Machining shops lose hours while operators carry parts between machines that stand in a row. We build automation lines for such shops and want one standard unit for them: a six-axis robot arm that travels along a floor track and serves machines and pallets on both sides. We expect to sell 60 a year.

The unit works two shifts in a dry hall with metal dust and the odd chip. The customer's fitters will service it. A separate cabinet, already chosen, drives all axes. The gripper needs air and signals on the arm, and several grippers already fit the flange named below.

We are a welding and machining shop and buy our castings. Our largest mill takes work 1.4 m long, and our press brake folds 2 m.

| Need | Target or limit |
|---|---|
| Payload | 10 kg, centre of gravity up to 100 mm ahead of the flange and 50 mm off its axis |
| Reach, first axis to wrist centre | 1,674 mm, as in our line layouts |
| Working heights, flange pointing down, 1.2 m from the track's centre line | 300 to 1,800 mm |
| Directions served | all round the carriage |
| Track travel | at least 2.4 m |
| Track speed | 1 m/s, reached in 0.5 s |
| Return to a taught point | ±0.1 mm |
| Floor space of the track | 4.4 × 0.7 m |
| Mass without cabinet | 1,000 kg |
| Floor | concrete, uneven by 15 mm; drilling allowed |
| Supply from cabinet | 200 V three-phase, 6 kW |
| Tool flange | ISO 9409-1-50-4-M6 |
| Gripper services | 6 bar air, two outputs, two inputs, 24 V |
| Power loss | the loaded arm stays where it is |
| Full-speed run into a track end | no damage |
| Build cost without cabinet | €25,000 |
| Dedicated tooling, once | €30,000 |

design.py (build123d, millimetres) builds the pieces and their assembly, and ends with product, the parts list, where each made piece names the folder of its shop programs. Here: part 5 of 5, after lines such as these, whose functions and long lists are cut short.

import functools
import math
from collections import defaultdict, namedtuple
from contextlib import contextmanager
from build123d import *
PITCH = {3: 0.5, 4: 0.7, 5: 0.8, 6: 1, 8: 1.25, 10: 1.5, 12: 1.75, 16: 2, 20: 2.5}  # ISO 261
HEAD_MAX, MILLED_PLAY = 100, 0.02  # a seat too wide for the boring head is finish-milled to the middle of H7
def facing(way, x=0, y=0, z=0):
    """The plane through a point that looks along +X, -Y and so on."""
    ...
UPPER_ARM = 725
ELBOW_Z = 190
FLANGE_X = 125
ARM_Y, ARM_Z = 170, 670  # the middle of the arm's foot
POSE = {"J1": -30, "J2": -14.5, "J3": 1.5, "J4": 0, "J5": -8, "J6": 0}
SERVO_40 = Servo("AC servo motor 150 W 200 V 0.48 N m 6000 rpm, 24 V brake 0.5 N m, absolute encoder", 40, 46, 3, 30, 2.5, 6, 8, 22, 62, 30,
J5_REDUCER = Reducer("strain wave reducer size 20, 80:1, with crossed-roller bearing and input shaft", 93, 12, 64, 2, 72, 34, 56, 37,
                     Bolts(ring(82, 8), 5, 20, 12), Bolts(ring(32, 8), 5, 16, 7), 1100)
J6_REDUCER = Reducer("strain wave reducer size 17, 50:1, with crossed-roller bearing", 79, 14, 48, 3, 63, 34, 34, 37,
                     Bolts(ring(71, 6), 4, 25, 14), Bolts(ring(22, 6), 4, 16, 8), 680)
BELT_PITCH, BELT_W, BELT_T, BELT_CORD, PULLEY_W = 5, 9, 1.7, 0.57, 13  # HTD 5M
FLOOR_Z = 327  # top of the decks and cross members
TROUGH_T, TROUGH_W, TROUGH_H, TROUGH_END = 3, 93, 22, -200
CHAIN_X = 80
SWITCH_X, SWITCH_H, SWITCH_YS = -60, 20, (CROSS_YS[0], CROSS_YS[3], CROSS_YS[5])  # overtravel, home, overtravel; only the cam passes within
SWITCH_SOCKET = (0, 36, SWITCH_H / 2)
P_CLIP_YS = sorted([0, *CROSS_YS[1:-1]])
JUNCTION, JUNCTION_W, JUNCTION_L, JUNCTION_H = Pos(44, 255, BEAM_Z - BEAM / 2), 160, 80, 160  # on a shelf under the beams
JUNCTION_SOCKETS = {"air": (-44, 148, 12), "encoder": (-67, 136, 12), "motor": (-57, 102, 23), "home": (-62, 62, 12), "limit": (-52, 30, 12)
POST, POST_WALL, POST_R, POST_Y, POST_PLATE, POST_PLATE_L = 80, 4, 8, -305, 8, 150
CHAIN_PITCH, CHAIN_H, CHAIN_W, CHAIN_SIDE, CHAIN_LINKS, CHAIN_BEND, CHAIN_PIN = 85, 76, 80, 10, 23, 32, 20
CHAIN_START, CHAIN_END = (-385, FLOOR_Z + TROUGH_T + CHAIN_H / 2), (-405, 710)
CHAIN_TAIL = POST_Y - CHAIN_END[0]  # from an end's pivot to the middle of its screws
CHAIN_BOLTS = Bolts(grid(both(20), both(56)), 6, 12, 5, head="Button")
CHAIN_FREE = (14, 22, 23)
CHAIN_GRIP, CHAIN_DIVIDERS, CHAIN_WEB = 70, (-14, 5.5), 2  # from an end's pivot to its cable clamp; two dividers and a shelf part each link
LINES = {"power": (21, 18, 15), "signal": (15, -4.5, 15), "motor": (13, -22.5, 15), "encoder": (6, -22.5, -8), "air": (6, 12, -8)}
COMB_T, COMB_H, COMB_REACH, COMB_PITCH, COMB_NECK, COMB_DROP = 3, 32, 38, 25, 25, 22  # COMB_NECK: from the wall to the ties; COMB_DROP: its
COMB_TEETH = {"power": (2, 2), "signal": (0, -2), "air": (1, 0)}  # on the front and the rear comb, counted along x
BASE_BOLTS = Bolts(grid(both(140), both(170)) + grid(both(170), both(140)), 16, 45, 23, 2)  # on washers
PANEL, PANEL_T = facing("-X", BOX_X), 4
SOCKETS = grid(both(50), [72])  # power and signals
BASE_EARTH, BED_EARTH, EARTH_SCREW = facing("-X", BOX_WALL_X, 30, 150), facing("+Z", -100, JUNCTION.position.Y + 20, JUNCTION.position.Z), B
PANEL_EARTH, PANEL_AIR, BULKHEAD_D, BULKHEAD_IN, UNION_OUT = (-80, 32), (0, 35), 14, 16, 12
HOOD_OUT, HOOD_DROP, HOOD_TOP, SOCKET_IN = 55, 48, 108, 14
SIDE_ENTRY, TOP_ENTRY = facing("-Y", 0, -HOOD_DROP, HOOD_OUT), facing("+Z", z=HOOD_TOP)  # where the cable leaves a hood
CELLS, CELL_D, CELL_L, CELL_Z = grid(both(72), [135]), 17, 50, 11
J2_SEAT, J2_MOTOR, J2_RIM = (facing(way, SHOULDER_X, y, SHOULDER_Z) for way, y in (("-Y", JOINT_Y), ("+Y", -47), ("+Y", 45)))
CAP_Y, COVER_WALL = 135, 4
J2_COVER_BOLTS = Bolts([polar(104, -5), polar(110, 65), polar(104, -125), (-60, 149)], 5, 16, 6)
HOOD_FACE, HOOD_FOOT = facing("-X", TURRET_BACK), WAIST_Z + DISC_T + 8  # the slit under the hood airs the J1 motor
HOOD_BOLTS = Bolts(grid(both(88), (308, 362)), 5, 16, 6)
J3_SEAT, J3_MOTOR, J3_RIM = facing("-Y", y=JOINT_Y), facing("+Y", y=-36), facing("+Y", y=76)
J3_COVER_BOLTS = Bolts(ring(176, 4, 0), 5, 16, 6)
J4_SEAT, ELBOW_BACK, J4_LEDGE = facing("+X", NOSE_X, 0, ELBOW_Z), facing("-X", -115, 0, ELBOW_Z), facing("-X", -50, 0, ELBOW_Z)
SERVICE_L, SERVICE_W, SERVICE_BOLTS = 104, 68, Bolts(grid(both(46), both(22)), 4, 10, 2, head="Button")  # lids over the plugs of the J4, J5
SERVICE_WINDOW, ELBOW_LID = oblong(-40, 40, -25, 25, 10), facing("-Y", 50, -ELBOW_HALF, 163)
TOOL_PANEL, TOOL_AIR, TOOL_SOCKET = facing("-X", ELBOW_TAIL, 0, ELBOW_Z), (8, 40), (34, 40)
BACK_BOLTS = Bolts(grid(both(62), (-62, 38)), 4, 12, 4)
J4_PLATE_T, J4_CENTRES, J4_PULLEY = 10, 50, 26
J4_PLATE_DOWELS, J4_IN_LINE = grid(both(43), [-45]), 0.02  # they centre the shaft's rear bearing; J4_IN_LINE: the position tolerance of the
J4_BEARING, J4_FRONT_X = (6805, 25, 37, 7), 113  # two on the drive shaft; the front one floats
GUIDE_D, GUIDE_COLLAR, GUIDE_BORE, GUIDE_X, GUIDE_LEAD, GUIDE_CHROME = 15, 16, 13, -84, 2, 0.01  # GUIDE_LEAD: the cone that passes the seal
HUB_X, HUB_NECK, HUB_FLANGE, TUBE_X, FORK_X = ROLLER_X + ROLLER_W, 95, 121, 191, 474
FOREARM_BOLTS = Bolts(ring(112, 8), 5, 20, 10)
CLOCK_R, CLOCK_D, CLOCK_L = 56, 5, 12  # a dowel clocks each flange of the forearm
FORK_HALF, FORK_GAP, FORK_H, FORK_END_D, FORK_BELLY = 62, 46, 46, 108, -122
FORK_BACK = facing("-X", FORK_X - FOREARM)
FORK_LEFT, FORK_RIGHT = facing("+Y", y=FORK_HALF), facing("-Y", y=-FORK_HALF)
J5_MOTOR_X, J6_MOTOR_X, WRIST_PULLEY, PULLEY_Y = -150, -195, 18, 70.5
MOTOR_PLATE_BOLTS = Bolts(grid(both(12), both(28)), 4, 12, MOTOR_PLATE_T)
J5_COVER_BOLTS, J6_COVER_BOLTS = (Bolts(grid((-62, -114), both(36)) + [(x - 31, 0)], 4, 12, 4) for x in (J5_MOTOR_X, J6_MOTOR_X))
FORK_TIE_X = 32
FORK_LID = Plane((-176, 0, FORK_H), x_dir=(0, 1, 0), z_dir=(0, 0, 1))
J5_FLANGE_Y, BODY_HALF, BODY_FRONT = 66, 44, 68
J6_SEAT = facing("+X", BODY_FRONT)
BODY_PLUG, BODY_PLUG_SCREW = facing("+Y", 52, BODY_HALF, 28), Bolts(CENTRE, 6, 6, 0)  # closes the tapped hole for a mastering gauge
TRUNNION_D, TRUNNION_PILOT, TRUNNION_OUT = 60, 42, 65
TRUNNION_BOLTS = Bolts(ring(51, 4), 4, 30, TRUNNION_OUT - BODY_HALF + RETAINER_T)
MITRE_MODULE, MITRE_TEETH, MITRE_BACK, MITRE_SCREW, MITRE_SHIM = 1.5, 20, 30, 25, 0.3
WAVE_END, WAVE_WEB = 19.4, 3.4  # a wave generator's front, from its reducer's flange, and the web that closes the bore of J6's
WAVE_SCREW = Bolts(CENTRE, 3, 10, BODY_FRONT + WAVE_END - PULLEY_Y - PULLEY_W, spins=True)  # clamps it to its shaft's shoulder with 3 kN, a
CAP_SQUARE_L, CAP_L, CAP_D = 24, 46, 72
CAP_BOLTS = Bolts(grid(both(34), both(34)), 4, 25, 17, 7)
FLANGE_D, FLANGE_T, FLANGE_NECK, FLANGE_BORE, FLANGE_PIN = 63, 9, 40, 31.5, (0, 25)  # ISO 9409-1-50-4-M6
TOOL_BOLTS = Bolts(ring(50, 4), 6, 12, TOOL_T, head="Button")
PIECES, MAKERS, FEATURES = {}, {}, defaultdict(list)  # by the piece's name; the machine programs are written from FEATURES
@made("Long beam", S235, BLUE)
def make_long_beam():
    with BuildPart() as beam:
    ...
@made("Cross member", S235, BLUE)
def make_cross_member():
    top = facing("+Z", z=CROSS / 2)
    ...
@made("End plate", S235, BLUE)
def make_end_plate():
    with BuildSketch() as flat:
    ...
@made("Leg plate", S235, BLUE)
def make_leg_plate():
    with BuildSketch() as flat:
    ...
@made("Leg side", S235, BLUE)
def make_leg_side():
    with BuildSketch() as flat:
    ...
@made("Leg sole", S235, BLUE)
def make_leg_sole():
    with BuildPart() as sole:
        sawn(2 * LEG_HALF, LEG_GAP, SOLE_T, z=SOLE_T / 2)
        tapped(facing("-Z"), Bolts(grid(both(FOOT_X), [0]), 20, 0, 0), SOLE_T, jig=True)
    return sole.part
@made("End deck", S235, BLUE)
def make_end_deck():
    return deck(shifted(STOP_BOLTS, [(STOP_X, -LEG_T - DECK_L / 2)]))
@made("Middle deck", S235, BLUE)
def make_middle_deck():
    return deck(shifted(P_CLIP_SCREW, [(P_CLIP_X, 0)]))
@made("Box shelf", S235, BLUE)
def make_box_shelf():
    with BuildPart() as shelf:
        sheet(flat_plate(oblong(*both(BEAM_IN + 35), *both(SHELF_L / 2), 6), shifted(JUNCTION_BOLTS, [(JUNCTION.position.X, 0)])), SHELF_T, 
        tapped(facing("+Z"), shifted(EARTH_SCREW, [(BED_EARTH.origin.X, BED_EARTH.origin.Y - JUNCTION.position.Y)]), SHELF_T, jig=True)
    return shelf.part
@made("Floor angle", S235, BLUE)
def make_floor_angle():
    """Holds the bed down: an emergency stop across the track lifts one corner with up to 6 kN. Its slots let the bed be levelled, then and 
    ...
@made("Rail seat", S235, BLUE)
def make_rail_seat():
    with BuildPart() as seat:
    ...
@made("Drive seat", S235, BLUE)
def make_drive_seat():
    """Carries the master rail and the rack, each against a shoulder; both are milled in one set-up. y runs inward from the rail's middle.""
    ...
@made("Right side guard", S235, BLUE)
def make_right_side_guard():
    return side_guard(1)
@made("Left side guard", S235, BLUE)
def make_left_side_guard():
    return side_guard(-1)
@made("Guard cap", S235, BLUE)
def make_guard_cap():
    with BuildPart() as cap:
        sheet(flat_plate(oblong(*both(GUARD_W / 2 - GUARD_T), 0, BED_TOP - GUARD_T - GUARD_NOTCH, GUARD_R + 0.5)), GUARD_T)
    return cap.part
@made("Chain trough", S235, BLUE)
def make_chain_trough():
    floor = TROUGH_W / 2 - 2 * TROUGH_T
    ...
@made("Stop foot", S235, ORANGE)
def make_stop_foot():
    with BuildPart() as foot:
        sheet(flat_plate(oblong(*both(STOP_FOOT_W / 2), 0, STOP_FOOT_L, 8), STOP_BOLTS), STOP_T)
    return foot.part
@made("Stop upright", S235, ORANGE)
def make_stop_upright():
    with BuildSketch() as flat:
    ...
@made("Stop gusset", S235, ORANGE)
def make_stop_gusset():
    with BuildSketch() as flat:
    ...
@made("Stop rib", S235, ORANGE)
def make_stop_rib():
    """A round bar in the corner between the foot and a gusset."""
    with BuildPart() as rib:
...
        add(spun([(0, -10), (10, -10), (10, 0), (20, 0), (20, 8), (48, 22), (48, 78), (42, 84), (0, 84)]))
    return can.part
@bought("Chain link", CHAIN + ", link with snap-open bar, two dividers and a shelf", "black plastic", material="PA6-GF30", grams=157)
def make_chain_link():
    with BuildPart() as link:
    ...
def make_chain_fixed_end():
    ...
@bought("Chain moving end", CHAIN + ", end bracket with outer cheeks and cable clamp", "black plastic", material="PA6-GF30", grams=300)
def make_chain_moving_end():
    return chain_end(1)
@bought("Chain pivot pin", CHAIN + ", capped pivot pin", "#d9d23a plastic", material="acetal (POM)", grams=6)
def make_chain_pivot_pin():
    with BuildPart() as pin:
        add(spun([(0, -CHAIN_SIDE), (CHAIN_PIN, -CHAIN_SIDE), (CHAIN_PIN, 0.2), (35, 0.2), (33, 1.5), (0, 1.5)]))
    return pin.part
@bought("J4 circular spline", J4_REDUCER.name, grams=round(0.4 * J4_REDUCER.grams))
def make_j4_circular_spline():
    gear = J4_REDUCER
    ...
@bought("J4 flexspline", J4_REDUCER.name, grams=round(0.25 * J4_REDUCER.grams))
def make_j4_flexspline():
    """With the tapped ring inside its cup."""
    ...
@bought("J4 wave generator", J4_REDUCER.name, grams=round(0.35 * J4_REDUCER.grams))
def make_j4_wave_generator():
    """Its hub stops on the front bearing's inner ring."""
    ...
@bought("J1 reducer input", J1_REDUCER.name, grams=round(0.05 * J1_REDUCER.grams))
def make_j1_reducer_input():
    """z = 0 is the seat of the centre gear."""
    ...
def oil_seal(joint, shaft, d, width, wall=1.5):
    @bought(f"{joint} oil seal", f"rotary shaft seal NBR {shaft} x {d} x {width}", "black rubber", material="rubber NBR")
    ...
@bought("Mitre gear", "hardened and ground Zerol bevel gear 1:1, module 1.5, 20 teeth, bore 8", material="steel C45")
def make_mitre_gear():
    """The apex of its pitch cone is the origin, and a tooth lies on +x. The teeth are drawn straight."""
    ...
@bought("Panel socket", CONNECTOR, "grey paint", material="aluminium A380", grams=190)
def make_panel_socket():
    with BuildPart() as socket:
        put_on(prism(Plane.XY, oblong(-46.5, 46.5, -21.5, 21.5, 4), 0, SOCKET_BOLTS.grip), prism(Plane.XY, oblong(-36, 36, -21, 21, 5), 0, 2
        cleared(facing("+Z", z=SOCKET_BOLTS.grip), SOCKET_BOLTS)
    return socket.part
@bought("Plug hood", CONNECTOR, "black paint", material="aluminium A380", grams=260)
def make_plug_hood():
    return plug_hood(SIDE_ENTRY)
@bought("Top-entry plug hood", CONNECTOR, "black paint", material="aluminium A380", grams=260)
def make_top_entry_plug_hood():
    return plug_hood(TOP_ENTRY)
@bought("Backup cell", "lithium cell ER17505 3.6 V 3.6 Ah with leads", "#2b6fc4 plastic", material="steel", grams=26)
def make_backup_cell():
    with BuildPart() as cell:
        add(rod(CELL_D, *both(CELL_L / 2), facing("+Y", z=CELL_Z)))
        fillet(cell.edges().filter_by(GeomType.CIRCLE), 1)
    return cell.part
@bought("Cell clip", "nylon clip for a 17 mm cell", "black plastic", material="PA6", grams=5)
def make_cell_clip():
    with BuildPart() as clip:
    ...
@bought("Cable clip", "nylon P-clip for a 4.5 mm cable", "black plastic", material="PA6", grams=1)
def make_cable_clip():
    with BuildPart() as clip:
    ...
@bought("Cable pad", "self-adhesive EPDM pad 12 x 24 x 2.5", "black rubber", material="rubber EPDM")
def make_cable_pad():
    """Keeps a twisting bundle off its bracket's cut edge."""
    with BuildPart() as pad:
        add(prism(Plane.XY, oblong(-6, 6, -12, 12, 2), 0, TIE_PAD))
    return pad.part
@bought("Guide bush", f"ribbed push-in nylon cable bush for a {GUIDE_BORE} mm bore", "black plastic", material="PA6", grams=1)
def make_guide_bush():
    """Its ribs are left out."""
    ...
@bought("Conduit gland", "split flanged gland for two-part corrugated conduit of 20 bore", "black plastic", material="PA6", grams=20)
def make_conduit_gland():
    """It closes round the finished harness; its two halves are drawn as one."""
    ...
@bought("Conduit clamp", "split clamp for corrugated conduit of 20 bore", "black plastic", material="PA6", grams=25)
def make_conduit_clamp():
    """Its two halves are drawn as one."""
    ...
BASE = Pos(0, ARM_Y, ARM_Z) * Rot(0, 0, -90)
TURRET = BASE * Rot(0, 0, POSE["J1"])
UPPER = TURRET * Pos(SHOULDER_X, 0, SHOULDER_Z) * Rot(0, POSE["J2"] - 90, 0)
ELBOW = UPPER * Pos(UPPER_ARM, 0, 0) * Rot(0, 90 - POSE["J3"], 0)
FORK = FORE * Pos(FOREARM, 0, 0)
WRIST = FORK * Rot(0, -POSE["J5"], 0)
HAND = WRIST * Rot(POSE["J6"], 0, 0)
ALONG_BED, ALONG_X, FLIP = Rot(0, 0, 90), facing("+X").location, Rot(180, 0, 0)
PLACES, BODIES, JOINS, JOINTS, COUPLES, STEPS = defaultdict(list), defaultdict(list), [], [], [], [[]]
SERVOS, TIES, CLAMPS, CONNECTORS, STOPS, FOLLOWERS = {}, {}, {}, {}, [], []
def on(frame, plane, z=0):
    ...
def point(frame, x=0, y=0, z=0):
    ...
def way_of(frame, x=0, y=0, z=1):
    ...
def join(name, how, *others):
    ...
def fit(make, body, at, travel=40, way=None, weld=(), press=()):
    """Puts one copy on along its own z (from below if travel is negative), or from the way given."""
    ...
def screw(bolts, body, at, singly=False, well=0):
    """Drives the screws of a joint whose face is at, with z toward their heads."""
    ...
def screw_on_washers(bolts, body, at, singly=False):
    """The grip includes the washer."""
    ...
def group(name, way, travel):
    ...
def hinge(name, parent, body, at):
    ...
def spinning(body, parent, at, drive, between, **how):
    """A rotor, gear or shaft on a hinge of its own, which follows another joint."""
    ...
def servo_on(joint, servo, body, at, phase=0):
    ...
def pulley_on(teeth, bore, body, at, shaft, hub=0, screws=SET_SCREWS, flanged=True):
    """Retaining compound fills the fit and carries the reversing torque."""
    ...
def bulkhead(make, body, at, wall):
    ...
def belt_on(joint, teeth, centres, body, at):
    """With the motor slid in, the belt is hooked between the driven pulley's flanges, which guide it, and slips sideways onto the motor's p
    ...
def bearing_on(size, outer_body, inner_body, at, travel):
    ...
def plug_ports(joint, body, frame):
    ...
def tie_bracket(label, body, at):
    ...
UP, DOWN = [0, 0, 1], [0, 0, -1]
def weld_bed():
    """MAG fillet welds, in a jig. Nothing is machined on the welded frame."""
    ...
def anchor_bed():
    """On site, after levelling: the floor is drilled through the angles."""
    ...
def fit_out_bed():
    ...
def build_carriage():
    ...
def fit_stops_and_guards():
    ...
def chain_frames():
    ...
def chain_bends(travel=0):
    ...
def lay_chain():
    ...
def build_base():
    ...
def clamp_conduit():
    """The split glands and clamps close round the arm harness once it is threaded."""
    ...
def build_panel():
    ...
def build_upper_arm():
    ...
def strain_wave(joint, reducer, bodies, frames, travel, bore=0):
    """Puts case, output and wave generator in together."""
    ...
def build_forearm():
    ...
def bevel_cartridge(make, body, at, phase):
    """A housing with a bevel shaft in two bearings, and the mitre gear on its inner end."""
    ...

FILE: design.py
def build_wrist():
    back, cross, nose, seat = on(FORK, FORK_BACK), on(WRIST, SIDE), WRIST * ALONG_X, on(WRIST, J6_SEAT)
    flange = facing("-Y", y=J5_FLANGE_Y)
    hinge("J5", "forearm", "wrist", on(FORK, SIDE))
    hinge("J6", "wrist", "flange", seat * Pos(0, 0, 25))
    with group("wrist", way_of(back, z=-1), 70):
        fork = fit(make_wrist_fork, "forearm", FORK)
        tie_bracket("fork", "forearm", back * Pos(FORK_TIE_X, 0, -3) * Rot(0, 0, 180))
        outer, inner = bearing_on((6812, 60, 78, 10, "sealed ball bearing"), "forearm", "wrist", on(FORK, FORK_RIGHT, -10), 20)
        join(outer, "press", fork)
        with group("wrist body", way_of(FORK, 1, 0, 0), 110):
            body = fit(make_wrist_body, "wrist", WRIST)
            fit(oil_seal("J5", J5_REDUCER.nose, 80, 5), "wrist", on(WRIST, facing("+Y", y=BODY_HALF - 6)), press=[body])
            plug_ports("mitre gears", "wrist", WRIST)
            fit(make_set_screw(BODY_PLUG_SCREW.length, BODY_PLUG_SCREW.m), "wrist", on(WRIST, BODY_PLUG), 12)
        strain_wave("J5", J5_REDUCER, ("forearm", "wrist", "J5 input"), (on(FORK, flange), on(WRIST, flange), on(FORK, flange)), -50)
        screw(J5_REDUCER.case_bolts, "forearm", on(FORK, flange, J5_REDUCER.thick) * FLIP)
        screw(J5_REDUCER.out_bolts, "wrist", on(WRIST, flange, J5_REDUCER.out))
        with group("trunnion", way_of(cross), 60):
            cross_gear = bevel_cartridge(make_j5_trunnion, "J6 cross shaft", cross, 0)
        join(inner, "press", "J5 trunnion-1")
        fit(make_bearing_retainer, "wrist", cross * Pos(0, 0, TRUNNION_OUT))
        screw(TRUNNION_BOLTS, "wrist", cross * Pos(0, 0, BODY_HALF))
        with group("J6 input", way_of(nose), 70):
            nose_gear = bevel_cartridge(make_j6_bearing_sleeve, "J6 input", nose, 180 / MITRE_TEETH)
        join("J6 bearing sleeve-1", "glue", body)  # retaining compound
        strain_wave("J6", J6_REDUCER, ("wrist", "flange", "J6 input"), (seat, on(HAND, J6_SEAT), seat * Rot(0, 0, 180 / MITRE_TEETH)), 30, 8)
        screw(J6_REDUCER.case_bolts, "wrist", seat)
        join("J6 wave generator-1", "glue", "Bevel shaft-2")  # retaining compound keeps the flat from fretting
        screw(WAVE_SCREW, "J6 input", nose * Pos(0, 0, PULLEY_Y + PULLEY_W), well=J6_REDUCER.out - WAVE_END)
        fit(make_grease_plug, "flange", on(HAND, J6_SEAT, J6_REDUCER.out), 15)
        spinning("J6 cross shaft", "wrist", cross * Pos(0, 0, 50), "J6 input", [cross_gear, nose_gear], ratio=-1)
        cap = fit(make_j6_nose_cap, "wrist", seat, 50)
        screw(CAP_BOLTS, "wrist", seat)
        fit(oil_seal("J6", FLANGE_NECK, 65, 7), "wrist", seat * Pos(0, 0, CAP_L - 8), press=[cap])
        fit(make_tool_flange, "flange", on(HAND, facing("+X", FLANGE_X)))
        screw(J6_REDUCER.out_bolts, "flange", on(HAND, J6_SEAT, J6_REDUCER.out))
        fit(dowel_pin(CLOCK_D, CLOCK_L), "forearm", back * Pos(-CLOCK_R, 0, -CLOCK_L / 2), press=[fork])
        for joint, plane, x, driven, frame, shaft, turn in (("J5", FORK_LEFT, J5_MOTOR_X, "J5 input", FORK, "J5 wave generator-1", -90), ("J6", FORK_RIGHT, J6_MOTOR_X, "J6 cross shaft", WRIST, "Bevel shaft-1", 90)):
            motor, pulleys = on(FORK, plane) * Pos(x, 0), Pos(0, 0, PULLEY_Y - FORK_HALF)
            with group(f"{joint} motor", way_of(motor), 120):
                fit(make_wrist_motor_plate, "forearm", motor)
                servo_on(joint, SERVO_40, "forearm", motor * Rot(0, 0, turn), phase=-turn)  # its sockets look up, at the lid
                screw(servo_bolts(SERVO_40), "forearm", motor * FLIP)
            screw(MOTOR_PLATE_BOLTS, "forearm", motor)
            wheels = [pulley_on(WRIST_PULLEY, 8, f"{joint} rotor", motor * pulleys, SERVOS[joint]["rotor"], flanged=False), pulley_on(WRIST_PULLEY, 8, driven, on(frame, plane) * pulleys, shaft)]
            band = belt_on(joint, WRIST_PULLEY, -x, "forearm", on(FORK, plane) * pulleys)
            spinning(f"{joint} rotor", "forearm", on(FORK, facing("-Y", x, plane.origin.Y)), driven, wheels, belt=band)
    screw(FOREARM_BOLTS, "forearm", back, singly=True)


def close_arm():
    for make, body, frame, plane, bolts in ((make_j1_motor_hood, "turret", TURRET, HOOD_FACE, HOOD_BOLTS), (make_j2_motor_cover, "turret", TURRET, J2_RIM, J2_COVER_BOLTS),
                                            (make_j3_motor_cover, "elbow", ELBOW, J3_RIM, J3_COVER_BOLTS)):
        fit(make, body, frame, 180, way_of(on(frame, plane)))
        screw(bolts, body, on(frame, plane))
    with group("back cover", way_of(on(ELBOW, ELBOW_BACK)), 40):
        fit(make_elbow_back_cover, "elbow", ELBOW)
        for make, at in ((make_air_union, TOOL_AIR), (make_tool_socket, TOOL_SOCKET)):
            bulkhead(make, "elbow", on(ELBOW, TOOL_PANEL) * Pos(*at), COVER_WALL)
    screw(BACK_BOLTS, "elbow", on(ELBOW, ELBOW_BACK))
    for body, at in (("elbow", on(ELBOW, ELBOW_LID)), ("forearm", on(FORK, FORK_LID))):
        fit(make_service_lid, body, at, 10)
        screw(SERVICE_BOLTS, body, at)
    for make, plane, bolts in ((make_j5_belt_cover, FORK_LEFT, J5_COVER_BOLTS), (make_j6_belt_cover, FORK_RIGHT, J6_COVER_BOLTS)):
        fit(make, "forearm", on(FORK, plane))
        screw(bolts, "forearm", on(FORK, plane))
    tool = on(HAND, facing("+X", FLANGE_X)) * Rot(0, 0, 90)
    fit(make_tool_bracket, "flange", tool)
    screw(TOOL_BOLTS, "flange", tool)


def put_together():
    weld_bed()
    fit_out_bed()
    with group("energy chain", UP, 130):
        fit(make_chain_fixed_end, "bed", chain_frames()[0])
        lay_chain()
    screw(CHAIN_BOLTS, "bed", Pos(CHAIN_X, CHAIN_START[0] + CHAIN_TAIL, FLOOR_Z + TROUGH_T), singly=True, well=CHAIN_H)
    build_carriage()
    screw(CHAIN_BOLTS, "carriage", Pos(CHAIN_X, POST_Y, CHAIN_END[1] - CHAIN_H / 2), singly=True, well=CHAIN_H)
    fit_stops_and_guards()
    with group("base and turret", UP, 200):
        build_base()
    screw_on_washers(BASE_BOLTS, "carriage", BASE, singly=True)
    build_upper_arm()
    build_forearm()
    build_wrist()
    clamp_conduit()
    build_panel()
    close_arm()
    anchor_bed()
    STEPS[0][0] = {"put": STEPS[0][0]["put"]}


def copies(name):
    return [at * MAKERS[name]() for at in PLACES[name]]


def parts_list():
    """PIECES, with the tapped holes of the bought units."""
    for name, entry in PIECES.items():
        holes = [(f, p) for f in FEATURES[name] if f["kind"] == "tap" and "bought" in entry for p in f["points"]]
        if holes:
            entry["threads"] = [{"male": False, "d": f["m"], "pitch": PITCH[f["m"]], "from": point(f["plane"].location, *p), "to": point(f["plane"].location, *p, -f["thread"])} for f, p in holes]
    return PIECES


def tolerances():
    """The seats that are finish-milled are drawn at the middle of H7, and gauged on the machine. The J4 plate's dowels are placed from the seats of the shaft's bearings."""
    seats = {name: [{"at": point(f["plane"].location, z=-(f["start"] + f["depth"]) / 2), "d": f["d"], "size": "JS7"} for f in features if f["kind"] == "bore" and f["fit"] and f["d"] > HEAD_MAX]
             for name, features in FEATURES.items()}
    listed = {name: {"features": features} for name, features in seats.items() if features}
    for name, face, bearing, zone in (("J4 motor plate", FLIP * Rot(0, 0, 180), (0, J4_BEARING[2] / 2, J4_PLATE_T - 3), J4_IN_LINE),
                                      ("Elbow housing", J4_LEDGE.location, (J4_FRONT_X + 3, J4_BEARING[2] / 2, ELBOW_Z), 2 * J4_IN_LINE)):
        entry = listed.setdefault(name, {"features": []})
        entry["datums"] = [point(face, J4_PLATE_DOWELS[0][0], J4_PLATE_DOWELS[0][1] + 12), list(bearing)]
        entry["features"] += [{"at": point(face, x, y, -5), "size": "H7", "position": zone} for x, y in J4_PLATE_DOWELS]
    return listed


def show():
    stride, moves = CHAIN_PITCH / 2, []
    axes = lambda values: dict(zip(POSE, (round(v, 2) for v in values)))

    def run(start, end, first, last):
        for k in range(1, abs(end - start) + 1):
            part = k / abs(end - start)
            travel, eased = stride * round(start + (end - start) * part), part * part * (3 - 2 * part)
            chain = {f"chain {n}": round(a - b, 3) for n, (a, b) in enumerate(zip(chain_bends(travel), chain_bends()), 1) if n not in CHAIN_FREE}
            moves.append({"move": {"track": travel, **axes(a + (b - a) * eased for a, b in zip(first, last)), **chain}, "seconds": 0.075, "steady": True})

    def dip(low, high):
        moves.extend({"move": axes(pose), "seconds": 0.6} for pose in (low, high))

    home, over_pick, pick = (0, 0, 0, 0, 0, 0), (100, 45, 5, 0, -58, 0), (100, 70, 0, 0, -28, 90)
    over_drop, drop = (-50, 40, 10, 90, 60, -120), (-50, 62, 12, 90, 50, -180)
    run(0, -14, home, over_pick)
    dip(pick, over_pick)
    run(-14, 18, over_pick, over_drop)
    dip(drop, over_drop)
    run(18, 0, over_drop, home)
    return moves


# The cabinet stands by itself and is left out: it holds the fuses, the seven servo drivers, the brake outputs, the switch inputs and the stop circuit that cuts the drivers.
# Its cables end at the junction box in the bed.
#   rail                 source                     load                                                    cable
#   200 V 3-phase        one driver for each motor  J1, J2 11.5 A; J3 5.8 A; J4 2.6 A; J5, J6 1.4 A         robot power cable, then the arm harness
#                                                   track 8 A; each three times that for a second          track motor cable
#   earth                the cabinet's earth bar    every motor, the arm's base and panel, and the bed      a core to each motor, and a lead to each earth screw
#   24 V, 5 A            brake outputs              seven brakes, 0.3 to 0.9 A                              robot power cable, then two wires beside each motor's
#   5 V, 1 A             the drivers' encoder ports seven serial encoders, 0.1 A                            robot signal cable, track encoder cable
#   24 V, 0.1 A          switch inputs              home and both overtravel switches                       sensor cables along the bed
#   3.6 V, 1 mA          two cells in the base      turn counters of the arm's encoders                     battery board, then the arm harness
#   24 V, 1.5 A          tool inputs and outputs    a gripper's valves and sensors                          robot signal cable, then the arm harness to the elbow's socket
#   air, 6 bar           the works' air line        a gripper                                               6 mm hose to the union on the elbow
Feed = namedtuple("Feed", "plug wire amps brake_wire brake_amps encoder_plug")
HEAVY_FEED, WRIST_FEED = Feed("Mega-Fit 2x3", 14, 11.5, 16, 0.9, "Micro-Fit 2x4"), Feed("Nano-Fit 2x3", 24, 1.4, 26, 0.3, "JST GH 7")
FEEDS = {"J1": HEAVY_FEED, "J2": HEAVY_FEED, "J3": Feed("Mini-Fit 2x3", 18, 5.8, 22, 0.5, "Micro-Fit 2x4"), "J4": Feed("Micro-Fit 2x3", 22, 2.6, 24, 0.4, "Micro-Fit 2x4"), "J5": WRIST_FEED, "J6": WRIST_FEED}
WRIST_JOINTS = ("J5", "J6")
HEAVY_DUTY = dict(amps=16, mm2=2.5, keyed="coding pins")  # only the contacts of J1 and J2 are 16 A, the others 10 A
MOTOR_CORES = (("U", "red"), ("V", "white"), ("W", "black"), ("PE", "green-yellow"), ("BRAKE+", "orange"), ("BRAKE-", "grey"))
M23_PINS = (1, 2, 6, "PE", 4, 5)  # of those cores in the standard 5 + PE servo insert, whose third place is the leading earth contact
ENCODER_CORES = (("5V", "red", 0.1), ("0V", "black", 0.1), ("SD+", "white", 0.01), ("SD-", "blue", 0.01), ("SCREEN", "grey", 0))  # each screen's drain has its own pin, from the motor's frame to its driver
TOOL_CORES = (("TOOL IN1", "white", 0.01), ("TOOL 24V", "brown", 1.5), ("TOOL IN2", "green", 0.01), ("TOOL IN3", "yellow", 0.01),
              ("TOOL OUT1", "grey", 0.3), ("TOOL OUT2", "pink", 0.3), ("TOOL 0V", "blue", 1.5), ("TOOL OUT3", "red", 0.3))
HOSE = "PU hose 6x4"


def motor_cores(joint, amps, brake_amps):
    return [(f"{joint} {net}", colour, load) for (net, colour), load in zip(MOTOR_CORES, (amps, amps, amps, 0, brake_amps, brake_amps))]


def plug(copy, by, mouth, **more):
    return {"on": copy, "by": by, "at": point(mouth), "out": way_of(mouth), "row": way_of(mouth, 1, 0, 0), **more}


def servo_plugs(joint, *kinds):
    unit = SERVOS[joint]
    return {f"{joint} {use}": plug(unit["encoder"], by, on(unit["at"], mouth), keyed="by the length of its branch") for use, by, mouth in zip(("motor", "encoder"), kinds, servo_sockets(unit["servo"]))}


def tied(label, bundle):
    bracket, at = TIES[label]
    return {"tie": bracket, "at": point(at, bundle / 2), "along": way_of(at), "after": bracket}


def clamped(label):
    clamp, at = CLAMPS[label]
    return {"by": clamp, "at": point(at), "along": way_of(at), "after": clamp}


def earth_ring(screw, face, lead):
    return {"on": screw, "by": "ring M5", "at": point(face), "out": way_of(face, *lead, 0), "row": way_of(face)}

def feed_lines(joints, source, target):
    """The wires and the encoder cable of each servo. source and target give, for a joint, the plug and the pin before its first: for motor, encoder and battery."""
    wires, cables = [], []
    for joint in joints:
        feed, (motor, encoder, battery) = FEEDS[joint], zip(source(joint), target(joint))
        pins = lambda plugs, pin: [f"{name}.{before + pin}" for name, before in plugs]
        for pin, (net, colour, amps) in enumerate(motor_cores(joint, feed.amps, feed.brake_amps), 1):
            wires.append([net, *pins(motor, pin), f"AWG{feed.wire if pin < 5 else feed.brake_wire} PTFE flex {colour}", amps])
        wires += [[net, *pins(battery, pin), f"AWG26 PTFE flex {colour}", 0.001] for pin, net, colour in ((1, f"BAT{joint[1]}", "violet"), (2, "GND", "brown"))]
        cables.append({"kind": "5x0.14 screened robot cable, two twisted pairs and a drain", "d": 3.4, "from": encoder[0][0], "to": encoder[1][0],
                       "cores": [[f"{joint} {net}", *(str(before + pin) for _, before in encoder), colour, amps] for pin, (net, colour, amps) in enumerate(ENCODER_CORES, 1)]})
    return wires, cables


def at_panel(joint):
    k = list(FEEDS).index(joint)
    return ("power", 6 * k), ("signal", 5 * k), ("battery", 2 * k)


def at_elbow(joint):
    k = WRIST_JOINTS.index(joint)
    return ("wrist power", 6 * k), ("wrist signal", 7 * k), ("wrist signal", 7 * k + 5)


def at_servo(joint):
    return (f"{joint} motor", 0), (f"{joint} encoder", 0), (f"{joint} encoder", 5)


def elbow_plugs(way, other, **more):
    """Two inline pairs part the wrist harness from the arm's, and let a new J4 belt pass over it. The wrist itself is unplugged under its lid."""
    return {name: {"by": by, "body": "elbow", "at": point(ELBOW, -10, y, 228), "out": way_of(ELBOW, way, 0, 0), "row": way_of(ELBOW), "mates": f"{other}.{name}", **more}
            for name, by, y in (("wrist power", "Micro-Fit 2x6", 20), ("wrist signal", "Micro-Fit 2x7", 40))}


def arm_harness():
    """Its bare contacts go down the J1 tube, and it is tied, before the turret goes on. Once the arm stands, the elbow's plugs (25 across at most) pass one by one
    through the 30 mm holes in turret and elbow, the two-part conduit closes round it, and the J4 motor is plugged in under the elbow's lid."""
    panel, tool_panel = on(BASE, PANEL), on(ELBOW, TOOL_PANEL)
    inserts = [panel * Pos(x, y, PANEL_T - SOCKET_IN) * FLIP for x, y in SOCKETS]
    ends = {name: plug("Connector panel-1", "heavy-duty", at, drawn=CONNECTORS[f"robot {name}"][0][0], fitted_in_place=True, **HEAVY_DUTY) for name, at in zip(("power", "signal"), inserts)}
    ends.update(elbow_plugs(1, "Wrist"), battery={"board": "Encoder battery board-1", "ref": "J3"}, earth=earth_ring("Earth screw M5x10-2", on(BASE, BASE_EARTH), (0, -1)))
    ends.update({"panel earth": earth_ring("Earth screw M5x10-3", panel * Pos(*PANEL_EARTH) * FLIP, (1, 0)),
                 "air in": plug("Air union-1", "fitting", panel * Pos(*PANEL_AIR, PANEL_T - BULKHEAD_IN) * FLIP),
                 "air out": plug("Air union-2", "fitting", tool_panel * Pos(*TOOL_AIR, -BULKHEAD_IN) * FLIP),
                 "tool": plug("Tool socket-1", "solder", tool_panel * Pos(*TOOL_SOCKET, -BULKHEAD_IN) * FLIP, pitch=1.4)})
    for joint, feed in FEEDS.items():
        if joint not in WRIST_JOINTS:
            ends.update(servo_plugs(joint, feed.plug, feed.encoder_plug))
    wires, cables = feed_lines(FEEDS, at_panel, lambda joint: (at_elbow if joint in WRIST_JOINTS else at_servo)(joint))
    wires += [["PE", f"power.{pin}", f"{name}.1", "2.5 mm2 green-yellow"] for pin, name in (("PE", "earth"), ("PE2", "panel earth"))]  # from the leading contacts at both ends of the socket's frame
    wires += [[net, f"signal.{len(FEEDS) * len(ENCODER_CORES) + pin}", f"tool.{pin}", f"AWG24 PTFE flex {colour}", amps] for pin, (net, colour, amps) in enumerate(TOOL_CORES, 1)]
    cables.append({"kind": HOSE, "d": 6, "from": "air in", "to": "air out"})
    holds = {"panel": {"at": point(BASE, -110, 0, 35), "along": way_of(BASE, 1, 0, 0)},
             "base": tied("base", 20), "waist": tied("waist", 20), "shoulder gland": clamped("turret"), "low": clamped("low"), "high": clamped("high"), "elbow gland": clamped("elbow"),
             "neck": {"by": "tape", "on": "Elbow housing-1", "at": point(ELBOW, -12, -61, 145), "along": way_of(ELBOW), "after": "Elbow housing-1"}}  # a stick-on tie mount
    base, turret, upper, elbow = (functools.partial(point, frame) for frame in (BASE, TURRET, UPPER, ELBOW))
    sleeved = lambda *via: {"via": list(via), "cover": "braid"}
    runs = [sleeved("power", 160, "panel"), ["signal", 160, "panel"], sleeved("battery", 195, base(-205, 0, 95), "panel"), ["earth", 165, base(-190, 20, 85), "panel"],
            ["panel earth", 190, base(-215, 35, 32), "panel"], ["air in", 150, "panel"],
            ["panel", 140, base(-25, 0, 22), "base"], sleeved("base", 400, "waist"),  # loose and greased in its sleeve along J1, and tied with J1 at zero
            sleeved("waist", 175, turret(-5, 15, 480), turret(-20, 45, 455), "J1 motor"), ["waist", 175, turret(-5, -15, 480), turret(-20, -45, 455), "J1 encoder"],
            sleeved("waist", 395, turret(35, 10, 485), turret(75, 12, 430), turret(110, 20, 380), turret(135, 50, 375), turret(175, 105, 395), "J2 motor"),
            ["waist", 395, turret(35, 15, 475), turret(65, 18, 425), turret(105, 20, 370), turret(130, 55, 370), turret(155, 105, 395), "J2 encoder"],
            sleeved("waist", 325, turret(35, -10, 490), turret(72, -15, 440), turret(62, -25, 355), "shoulder gland"),
            {"via": ["shoulder gland", 700, turret(65, -200, 340), upper(0, -270, 0), "low", 158, "high", 760, upper(UPPER_ARM - 40, -225, 70), elbow(-30, -205, 170), "elbow gland"], "cover": "conduit 20"},
            sleeved("elbow gland", 125, elbow(15, -45, 200), "neck"),  # clear of the J4 shaft
            sleeved("neck", 245, elbow(-14, 0, 75), elbow(-14, 70, 68), "J3 motor"), ["neck", 250, elbow(14, 0, 75), elbow(14, 70, 66), "J3 encoder"],
            sleeved("elbow gland", 155, elbow(45, -45, 200), elbow(64, -56, 165), "J4 motor"), ["elbow gland", 205, elbow(72, -42, 210), elbow(98, -50, 170), elbow(86, -58, 138), "J4 encoder"],
            sleeved("elbow gland", 145, elbow(45, -10, 228), "wrist power"), ["elbow gland", 165, elbow(50, 5, 232), "wrist signal"],
            ["elbow gland", 240, elbow(10, -12, 238), "air out"], sleeved("elbow gland", 220, elbow(5, -36, 238), "tool")]
    return {"name": "Arm", "after": "J1 cable mast-1", "ends": ends, "holds": holds, "runs": runs, "wires": wires, "cables": cables}


def wrist_harness():
    """Its bare contacts are fed back through the J4 guide. Forearm tube and wrist go on over it, and its motors are plugged in under the fork's lid."""
    ends = elbow_plugs(-1, "Arm", fitted_in_place=True)
    for joint in WRIST_JOINTS:
        ends.update(servo_plugs(joint, WRIST_FEED.plug, WRIST_FEED.encoder_plug))
    wires, cables = feed_lines(WRIST_JOINTS, at_elbow, at_servo)
    elbow, fork = (functools.partial(point, frame) for frame in (ELBOW, FORK))
    runs = [["wrist power", 70, "elbow"], ["wrist signal", 68, "elbow"],
            ["elbow", 662, elbow(-122, 19, ELBOW_Z + 16), elbow(GUIDE_X, 0, ELBOW_Z), elbow(TUBE_X, 0, ELBOW_Z), "fork"],  # loose along J4
            *[["fork", length, fork(-230, -25, 25), fork(-175, -39, 33), f"J5 {use}"] for use, length in (("motor", 165), ("encoder", 175))],
            *[["fork", length, fork(-245, 10, 15), fork(-215, 35, 34), f"J6 {use}"] for use, length in (("motor", 140), ("encoder", 130))]]
    return {"name": "Wrist", "after": "Guide bush-2", "ends": ends, "holds": {"elbow": tied("elbow", 8), "fork": tied("fork", 8)}, "runs": runs, "wires": wires, "cables": cables}


def bed_earth():
    box = plug("Junction box-1", "lead", on(JUNCTION, facing("-X", -JUNCTION_W / 2, -30, 15)))
    return {"name": "Bed earth", "after": "Earth screw M5x10-1", "ends": {"box": box, "bed": earth_ring("Earth screw M5x10-1", BED_EARTH.location, (0, -1))},
            "runs": [["box", 90, "bed"]], "wires": [["PE", "box.1", "bed.1", "4 mm2 green-yellow"]]}


def cell_leads(k, letter):
    at = on(BASE, PANEL) * Pos(*CELLS[2 - k]) * Rot(0, 180, 0)
    return {"name": f"Cell {letter}", "after": "Backup cell-2",
            "ends": {"cell": plug(f"Backup cell-{3 - k}", "lead", on(at, facing("+Y", 0, CELL_L / 2, CELL_Z))), "board": {"board": "Encoder battery board-1", "ref": f"J{k}"}},
            "runs": [["cell", 65, "board"]], "wires": [[f"CELL_{letter}", "cell.1", "board.1", "AWG26 red", 0.001], ["GND", "cell.2", "board.2", "AWG26 black", 0.001]]}


def junction_plug(use, by, side=-1, **more):
    return plug("Junction box-1", by, on(JUNCTION, junction_face(side, *JUNCTION_SOCKETS[use][:2]), 2), **more)


def hooded(label, entry):
    (socket, hood), at = CONNECTORS[label]
    return plug(socket, "heavy-duty", on(at, entry), drawn=hood, **HEAVY_DUTY, **{"after": hood} if entry is SIDE_ENTRY else {})


def chain_line(use, box, far, lead_in, way_on, **cable):
    """One line from the junction box to the carriage. It is laid into the opened chain once both ends of that are screwed down."""
    d, x, z = LINES[use]
    holds = {name: {"by": f"Chain {name}-1", "at": point(at, x, way * CHAIN_GRIP, z), "along": [0, -1, 0]} for name, at, way in (("fixed end", chain_frames()[0], -1), ("moving end", chain_frames()[-1], 1))}
    for end, tooth in zip(("front", "rear"), COMB_TEETH.get(use, ())):
        holds[end] = {"tie": TIES[end][0], "at": point(Pos(tooth * COMB_PITCH, 0, d / 2) * TIES[end][1]), "along": [0, 1, 0]}
    return {"name": f"Track {use}", "after": "@near stop", "ends": {"box": box, "far": far}, "holds": holds, "cables": [{"d": d, "from": "box", "to": "far", **cable}],
            "runs": [["box", lead_in, "fixed end"], {"via": ["fixed end", round(CHAIN_LINKS * CHAIN_PITCH + 2 * CHAIN_GRIP + math.pi * z), "moving end"], "chain": True}, ["moving end", *way_on, "far"]]}


def track_lines():
    numbered = lambda cores, pins=range(1, 43): [[net, str(pin), str(pin), colour, amps] for pin, (net, colour, amps) in zip(pins, cores)]
    encoders = lambda joints: [(f"{joint} {net}", colour, amps) for joint in joints for net, colour, amps in ENCODER_CORES]
    cores = [(feed, *core) for joint, feed in FEEDS.items() for core in motor_cores(joint, feed.amps, feed.brake_amps)]
    power = numbered((net, colour + (" 2.5 mm2" if feed is HEAVY_FEED else " 1 mm2") * (feed.amps > 2 and "BRAKE" not in net), amps) for feed, net, colour, amps in cores)
    motor, encoder = servo_plugs("track", "M23 6", "M12 8").values()
    air = plug("Air union-1", "fitting", on(BASE, PANEL) * Pos(*PANEL_AIR, PANEL_T + UNION_OUT))
    return [chain_line("power", hooded("power", TOP_ENTRY), hooded("robot power", SIDE_ENTRY), 435, [395, "front", 365, "rear", 216],
                       kind="37x0.5 screened chain cable", cores=power + [["PE", "PE", "PE", "green-yellow 2.5 mm2", 0]]),  # one hybrid cable for motors and brakes, whose thicker cores are named
            chain_line("signal", hooded("signal", TOP_ENTRY), hooded("robot signal", SIDE_ENTRY), 440, [405, "front", 370, "rear", 220],
                       kind="38x0.25 screened chain cable, twisted pairs", cores=numbered([*encoders(FEEDS), *TOOL_CORES])),
            chain_line("motor", junction_plug("motor", "M23 6"), motor, 490, [505, [50, -150, 790], [-20, -120, 905]],
                       kind="6x2.5 screened chain cable", cores=numbered(motor_cores("track", 8, 0.8), M23_PINS)),  # its screen ends on the plugs' shells
            chain_line("encoder", junction_plug("encoder", "M12 8"), encoder, 515, [450, [40, -160, 770], [-20, -130, 870]],
                       kind="5x0.25 screened chain cable, two twisted pairs and a drain", cores=numbered(encoders(["track"]))),
            chain_line("air", junction_plug("air", "fitting"), air, 555, [400, "front", 365, "rear", 265, [0, ARM_Y + 310, ARM_Z - 10]], kind=HOSE)]


def switch_cable(k, name, use, lengths):
    """Runs along the bed beside the cam's line, through a clip on each cross member or deck that it passes."""
    box_y = JUNCTION.position.Y
    reach = SWITCH_YS[k] - box_y
    holds = {f"clip at {y}": clamped(y) for y in sorted(P_CLIP_YS, reverse=reach < 0) if 0 < (y - box_y) / reach < 1}
    ends = {"box": junction_plug(use, "M12 4", 1 if reach > 0 else -1, keyed="labelled"),
            "switch": plug(f"Track switch-{k + 1}", "M12 4", on(PLACES["Track switch"][k], facing("+Y", *SWITCH_SOCKET)))}
    cores = [["24V", "1", "1", "brown", 0.03], [f"{name} NC", "2", "2", "white", 0.01], ["0V", "3", "3", "blue", 0.03], [f"{name} NO", "4", "4", "black", 0.01]]  # a broken wire stops the track
    return {"name": name, "after": "Earth screw M5x10-1", "ends": ends, "holds": holds, "runs": [["box", *(item for pair in zip(lengths, [*holds, "switch"]) for item in pair)]],
            "cables": [{"kind": "4x0.25 cable", "d": 4.5, "from": "box", "to": "switch", "cores": cores}]}


def harnesses():
    return [arm_harness(), wrist_harness(), cell_leads(1, "A"), cell_leads(2, "B"), *track_lines(), bed_earth(),
            switch_cable(0, "Near limit", "limit", (215, 475, 472, 405)), switch_cable(1, "Home", "home", (90,)), switch_cable(2, "Far limit", "limit", (165, 472, 405))]


if __name__ == "__main__":
    put_together()
    assembly = Compound(children=[
        *copies("Leg sole"),  # Leg sole
        *copies("Leg plate"),  # Leg plate
        *copies("Long beam"),  # Long beam
        *copies("Cross member"),  # Cross member
        *copies("End plate"),  # End plate
        *copies("End deck"),  # End deck
        *copies("Middle deck"),  # Middle deck
        *copies("Box shelf"),  # Box shelf
        *copies("Leg side"),  # Leg side
        *copies("Levelling foot"),  # Levelling foot
        *copies("Lock nut M20"),  # Lock nut M20
        *copies("Drive seat"),  # Drive seat
        *copies("Set screw M6x20, thread lock"),  # Set screw M6x20, thread lock
        *copies("Cap screw M8x20"),  # Cap screw M8x20
        *copies("Seat key"),  # Seat key
        *copies("Drive seat bedding"),  # Drive seat bedding
        *copies("Rail seat"),  # Rail seat
        *copies("Rail seat bedding"),  # Rail seat bedding
        *copies("Guide rail"),  # Guide rail
        *copies("Cap screw M8x25"),  # Cap screw M8x25
        *copies("Rack"),  # Rack
        *copies("Cap screw M8x35"),  # Cap screw M8x35
        *copies("Dowel pin 8x20"),  # Dowel pin 8x20
        *copies("Chain trough"),  # Chain trough
        *copies("Clinch nut"),  # Clinch nut
        *copies("Button screw M5x8, thread lock"),  # Button screw M5x8, thread lock
        *copies("Track switch"),  # Track switch
        *copies("Cap screw M5x25"),  # Cap screw M5x25
        *copies("Junction box"),  # Junction box
        *copies("Panel socket"),  # Panel socket
        *copies("Top-entry plug hood"),  # Top-entry plug hood
        *copies("Cap screw M4x8"),  # Cap screw M4x8
        *copies("Button screw M6x12, thread lock"),  # Button screw M6x12, thread lock
        *copies("Earth screw M5x10"),  # Earth screw M5x10
        *copies("Cable clip"),  # Cable clip
        *copies("Chain fixed end"),  # Chain fixed end
        *copies("Chain link"),  # Chain link
        *copies("Chain pivot pin"),  # Chain pivot pin
        *copies("Chain moving end"),  # Chain moving end
        *copies("Runner block"),  # Runner block
        *copies("Block spacer"),  # Block spacer
        *copies("Carriage plate"),  # Carriage plate
        *copies("Switch cam"),  # Switch cam
        *copies("Cap screw M6x30"),  # Cap screw M6x30
        *copies("Felt pinion axle"),  # Felt pinion axle
        *copies("Felt pinion"),  # Felt pinion
        *copies("Shock absorber"),  # Shock absorber
        *copies("Shock absorber rod"),  # Shock absorber rod
        *copies("Cap screw M8x45"),  # Cap screw M8x45
        *copies("Track gearbox sun"),  # Track gearbox sun
        *copies("Track gearbox"),  # Track gearbox
        *copies("Track gearbox output"),  # Track gearbox output
        *copies("Track pinion"),  # Track pinion
        *copies("Shaft end washer"),  # Shaft end washer
        *copies("Cap screw M6x16, thread lock"),  # Cap screw M6x16, thread lock
        *copies("Track servo stator"),  # Track servo stator
        *copies("Track servo brake"),  # Track servo brake
        *copies("Track servo encoder"),  # Track servo encoder
        *copies("Track servo rotor"),  # Track servo rotor
        *copies("Jack block"),  # Jack block
        *copies("Cap screw M8x30"),  # Cap screw M8x30
        *copies("Lock nut M6"),  # Lock nut M6
        *copies("Riser foot"),  # Riser foot
        *copies("Riser wall"),  # Riser wall
        *copies("Riser top"),  # Riser top
        *copies("Cap screw M12x40"),  # Cap screw M12x40
        *copies("Cable comb"),  # Cable comb
        *copies("Diamond pin"),  # Diamond pin
        *copies("Lubricator"),  # Lubricator
        *copies("Post foot"),  # Post foot
        *copies("Chain post"),  # Chain post
        *copies("Post head"),  # Post head
        *copies("Stop foot"),  # Stop foot
        *copies("Stop upright"),  # Stop upright
        *copies("Stop gusset"),  # Stop gusset
        *copies("Stop rib"),  # Stop rib
        *copies("Cap screw M10x20"),  # Cap screw M10x20
        *copies("Track buffer"),  # Track buffer
        *copies("Cap screw M6x16"),  # Cap screw M6x16
        *copies("Guard cap"),  # Guard cap
        *copies("Right side guard"),  # Right side guard
        *copies("Button screw M6x10, thread lock"),  # Button screw M6x10, thread lock
        *copies("Left side guard"),  # Left side guard
        *copies("Base"),  # Base
        *copies("J1 stop slider"),  # J1 stop slider
        *copies("J1 buffer"),  # J1 buffer
        *copies("Buffer screw, thread lock"),  # Buffer screw, thread lock
        *copies("J1 oil seal"),  # J1 oil seal
        *copies("Grease plug"),  # Grease plug
        *copies("J1 reducer case"),  # J1 reducer case
        *copies("J1 reducer output"),  # J1 reducer output
        *copies("J1 reducer input"),  # J1 reducer input
        *copies("J1 centre gear"),  # J1 centre gear
        *copies("Cap screw M5x20, thread lock"),  # Cap screw M5x20, thread lock
        *copies("Waist plate"),  # Waist plate
        *copies("Cap screw M10x40"),  # Cap screw M10x40
        *copies("O-ring 80x3"),  # O-ring 80x3
        *copies("Cap screw M10x35"),  # Cap screw M10x35
        *copies("O-ring 49x3"),  # O-ring 49x3
        *copies("J1 cable tube"),  # J1 cable tube
        *copies("Cap screw M4x16"),  # Cap screw M4x16
        *copies("J1 tie bracket"),  # J1 tie bracket
        *copies("Cable pad"),  # Cable pad
        *copies("Cable tube oil seal"),  # Cable tube oil seal
        *copies("J1 cable mast"),  # J1 cable mast
        *copies("Cap screw M4x10"),  # Cap screw M4x10
        *copies("Servo 130 stator"),  # Servo 130 stator
        *copies("Servo 130 brake"),  # Servo 130 brake
        *copies("Servo 130 encoder"),  # Servo 130 encoder
        *copies("Servo 130 rotor"),  # Servo 130 rotor
        *copies("J1 pinion"),  # J1 pinion
        *copies("Turret"),  # Turret
        *copies("Base hatch"),  # Base hatch
        *copies("Button screw M5x12, thread lock"),  # Button screw M5x12, thread lock
        *copies("Washer M16"),  # Washer M16
        *copies("Cap screw M16x45"),  # Cap screw M16x45
        *copies("J2 reducer case"),  # J2 reducer case
        *copies("J2 reducer output"),  # J2 reducer output
        *copies("Cap screw M8x40"),  # Cap screw M8x40
        *copies("J2 input gear"),  # J2 input gear
        *copies("Cap screw M6x40, thread lock"),  # Cap screw M6x40, thread lock
        *copies("Joint buffer"),  # Joint buffer
        *copies("Upper arm"),  # Upper arm
        *copies("J2 oil seal"),  # J2 oil seal
        *copies("J3 oil seal"),  # J3 oil seal
        *copies("Upper arm lid"),  # Upper arm lid
        *copies("Shoulder hub ring"),  # Shoulder hub ring
        *copies("Elbow housing"),  # Elbow housing
        *copies("J3 reducer case"),  # J3 reducer case
        *copies("J3 reducer output"),  # J3 reducer output
        *copies("Cap screw M6x35"),  # Cap screw M6x35
        *copies("O-ring 60x3"),  # O-ring 60x3
        *copies("Servo 80 stator"),  # Servo 80 stator
        *copies("Servo 80 brake"),  # Servo 80 brake
        *copies("Servo 80 encoder"),  # Servo 80 encoder
        *copies("Servo 80 rotor"),  # Servo 80 rotor
        *copies("J3 input gear"),  # J3 input gear
        *copies("Cap screw M5x20"),  # Cap screw M5x20
        *copies("Elbow hub ring"),  # Elbow hub ring
        *copies("Shoulder hub cap"),  # Shoulder hub cap
        *copies("Button screw M4x10, thread lock"),  # Button screw M4x10, thread lock
        *copies("Elbow hub cap"),  # Elbow hub cap
        *copies("J4 motor plate"),  # J4 motor plate
        *copies("Bearing 6805 outer ring"),  # Bearing 6805 outer ring
        *copies("Bearing 6805 inner ring"),  # Bearing 6805 inner ring
        *copies("J4 bearing retainer"),  # J4 bearing retainer
        *copies("Button screw M3x8, thread lock"),  # Button screw M3x8, thread lock
        *copies("J4 drive shaft"),  # J4 drive shaft
        *copies("J4 motor slide"),  # J4 motor slide
        *copies("Servo 60 stator"),  # Servo 60 stator
        *copies("Servo 60 brake"),  # Servo 60 brake
        *copies("Servo 60 encoder"),  # Servo 60 encoder
        *copies("Servo 60 rotor"),  # Servo 60 rotor
        *copies("Cap screw M4x12"),  # Cap screw M4x12
        *copies("Washer M5"),  # Washer M5
        *copies("Cap screw M5x16"),  # Cap screw M5x16
        *copies("Tie bracket"),  # Tie bracket
        *copies("Pulley 26T bore 14, plain"),  # Pulley 26T bore 14, plain
        *copies("Set screw M4x6, thread lock"),  # Set screw M4x6, thread lock
        *copies("Pulley 26T bore 25"),  # Pulley 26T bore 25
        *copies("J4 belt"),  # J4 belt
        *copies("J4 guide oil seal"),  # J4 guide oil seal
        *copies("J4 circular spline"),  # J4 circular spline
        *copies("J4 flexspline"),  # J4 flexspline
        *copies("J4 wave generator"),  # J4 wave generator
        *copies("Bearing 6702 outer ring"),  # Bearing 6702 outer ring
        *copies("Bearing 6702 inner ring"),  # Bearing 6702 inner ring
        *copies("Cap screw M4x20"),  # Cap screw M4x20
        *copies("J4 nose ring"),  # J4 nose ring
        *copies("Cap screw M6x20"),  # Cap screw M6x20
        *copies("J4 output hub"),  # J4 output hub
        *copies("J4 seal ring"),  # J4 seal ring
        *copies("J4 oil seal"),  # J4 oil seal
        *copies("Bearing RB8016 outer ring"),  # Bearing RB8016 outer ring
        *copies("Bearing RB8016 inner ring"),  # Bearing RB8016 inner ring
        *copies("J4 clamp ring"),  # J4 clamp ring
        *copies("Dowel pin 5x12"),  # Dowel pin 5x12
        *copies("J4 cable guide"),  # J4 cable guide
        *copies("Guide bush"),  # Guide bush
        *copies("Forearm tube"),  # Forearm tube
        *copies("Wrist fork"),  # Wrist fork
        *copies("Bearing 6812 outer ring"),  # Bearing 6812 outer ring
        *copies("Bearing 6812 inner ring"),  # Bearing 6812 inner ring
        *copies("Wrist body"),  # Wrist body
        *copies("J5 oil seal"),  # J5 oil seal
        *copies("Set screw M6x6, thread lock"),  # Set screw M6x6, thread lock
        *copies("J5 reducer case"),  # J5 reducer case
        *copies("J5 reducer output"),  # J5 reducer output
        *copies("J5 wave generator"),  # J5 wave generator
        *copies("J5 trunnion"),  # J5 trunnion
        *copies("Bevel shaft"),  # Bevel shaft
        *copies("Bearing 6900 outer ring"),  # Bearing 6900 outer ring
        *copies("Bearing 6900 inner ring"),  # Bearing 6900 inner ring
        *copies("Bearing wave spring"),  # Bearing wave spring
        *copies("Mitre shim"),  # Mitre shim
        *copies("Mitre gear"),  # Mitre gear
        *copies("Set screw M4x8, thread lock"),  # Set screw M4x8, thread lock
        *copies("Bearing retainer"),  # Bearing retainer
        *copies("Cap screw M4x30"),  # Cap screw M4x30
        *copies("J6 bearing sleeve"),  # J6 bearing sleeve
        *copies("J6 reducer case"),  # J6 reducer case
        *copies("J6 reducer output"),  # J6 reducer output
        *copies("J6 wave generator"),  # J6 wave generator
        *copies("Cap screw M4x25"),  # Cap screw M4x25
        *copies("Cap screw M3x10, thread lock"),  # Cap screw M3x10, thread lock
        *copies("J6 nose cap"),  # J6 nose cap
        *copies("J6 oil seal"),  # J6 oil seal
        *copies("Tool flange"),  # Tool flange
        *copies("Wrist motor plate"),  # Wrist motor plate
        *copies("Servo 40 stator"),  # Servo 40 stator
        *copies("Servo 40 brake"),  # Servo 40 brake
        *copies("Servo 40 encoder"),  # Servo 40 encoder
        *copies("Servo 40 rotor"),  # Servo 40 rotor
        *copies("Cap screw M3x10"),  # Cap screw M3x10
        *copies("Pulley 18T bore 8, plain"),  # Pulley 18T bore 8, plain
        *copies("Pulley 18T bore 8"),  # Pulley 18T bore 8
        *copies("J5 belt"),  # J5 belt
        *copies("J6 belt"),  # J6 belt
        *copies("Conduit gland"),  # Conduit gland
        *copies("Conduit clamp"),  # Conduit clamp
        *copies("Cap screw M5x40"),  # Cap screw M5x40
        *copies("Connector panel"),  # Connector panel
        *copies("Air union"),  # Air union
        *copies("Panel nut"),  # Panel nut
        *copies("Standoff"),  # Standoff
        *copies("Encoder battery board"),  # Encoder battery board
        *copies("Cap screw M3x6"),  # Cap screw M3x6
        *copies("Plug hood"),  # Plug hood
        *copies("Cell clip"),  # Cell clip
        *copies("Backup cell"),  # Backup cell
        *copies("Cap screw M5x12"),  # Cap screw M5x12
        *copies("J1 motor hood"),  # J1 motor hood
        *copies("J2 motor cover"),  # J2 motor cover
        *copies("J3 motor cover"),  # J3 motor cover
        *copies("Elbow back cover"),  # Elbow back cover
        *copies("Tool socket"),  # Tool socket
        *copies("Service lid"),  # Service lid
        *copies("J5 belt cover"),  # J5 belt cover
        *copies("J6 belt cover"),  # J6 belt cover
        *copies("Tool bracket"),  # Tool bracket
        *copies("Floor angle"),  # Floor angle
        *copies("Washer M10"),  # Washer M10
        *copies("Cap screw M10x25"),  # Cap screw M10x25
        *copies("Floor anchor"),  # Floor anchor
    ])

    motor_of = lambda joint: [SERVOS[joint]["stator"], SERVOS[joint]["rotor"]]
    product = {
        "name": "Six-axis robot arm on a floor track",
        "yearly": 60,
        "pieces": parts_list(),
        "bodies": BODIES,
        "joins": JOINS,
        "joints": JOINTS,
        "stops": STOPS,
        "followers": FOLLOWERS,
        "couples": COUPLES,
        "loops": [{"between": [f"chain link {CHAIN_LINKS}", "carriage"], "at": [CHAIN_X, *CHAIN_END], "axis": [1, 0, 0]}],
        # motor torque x ratio x efficiency; the peaks of the arm are the reducers' limits
        "drives": [{"joint": "track", "by": motor_of("track"), "rated": 1300, "peak": 3900, "speed": 1000, "brake": True},
                   {"joint": "J1", "by": motor_of("J1"), "rated": 500, "peak": 1225, "speed": 197, "brake": True},
                   {"joint": "J2", "by": motor_of("J2"), "rated": 800, "peak": 1960, "speed": 190, "brake": True},
                   {"joint": "J3", "by": motor_of("J3"), "rated": 380, "peak": 1000, "speed": 210, "brake": True},
                   {"joint": "J4", "by": motor_of("J4"), "rated": 70, "peak": 137, "speed": 410, "brake": True},
                   {"joint": "J5", "by": motor_of("J5"), "rated": 28, "peak": 74, "speed": 410, "brake": True},
                   {"joint": "J6", "by": motor_of("J6"), "rated": 17, "peak": 34, "speed": 620, "brake": True, "with": "J5"}],
        "tools": [{"on": "Tool flange-1", "at": point(HAND, FLANGE_X), "payload_kg": 10}],
        "harnesses": harnesses(),
        "tolerances": tolerances(),
        "order": STEPS[0],
        "show": show(),
        "spec": {"grams": 800000, "volts": 200, "watts": 6000, "mates": [["Tool flange-1", "PCD 50"]]},
    }
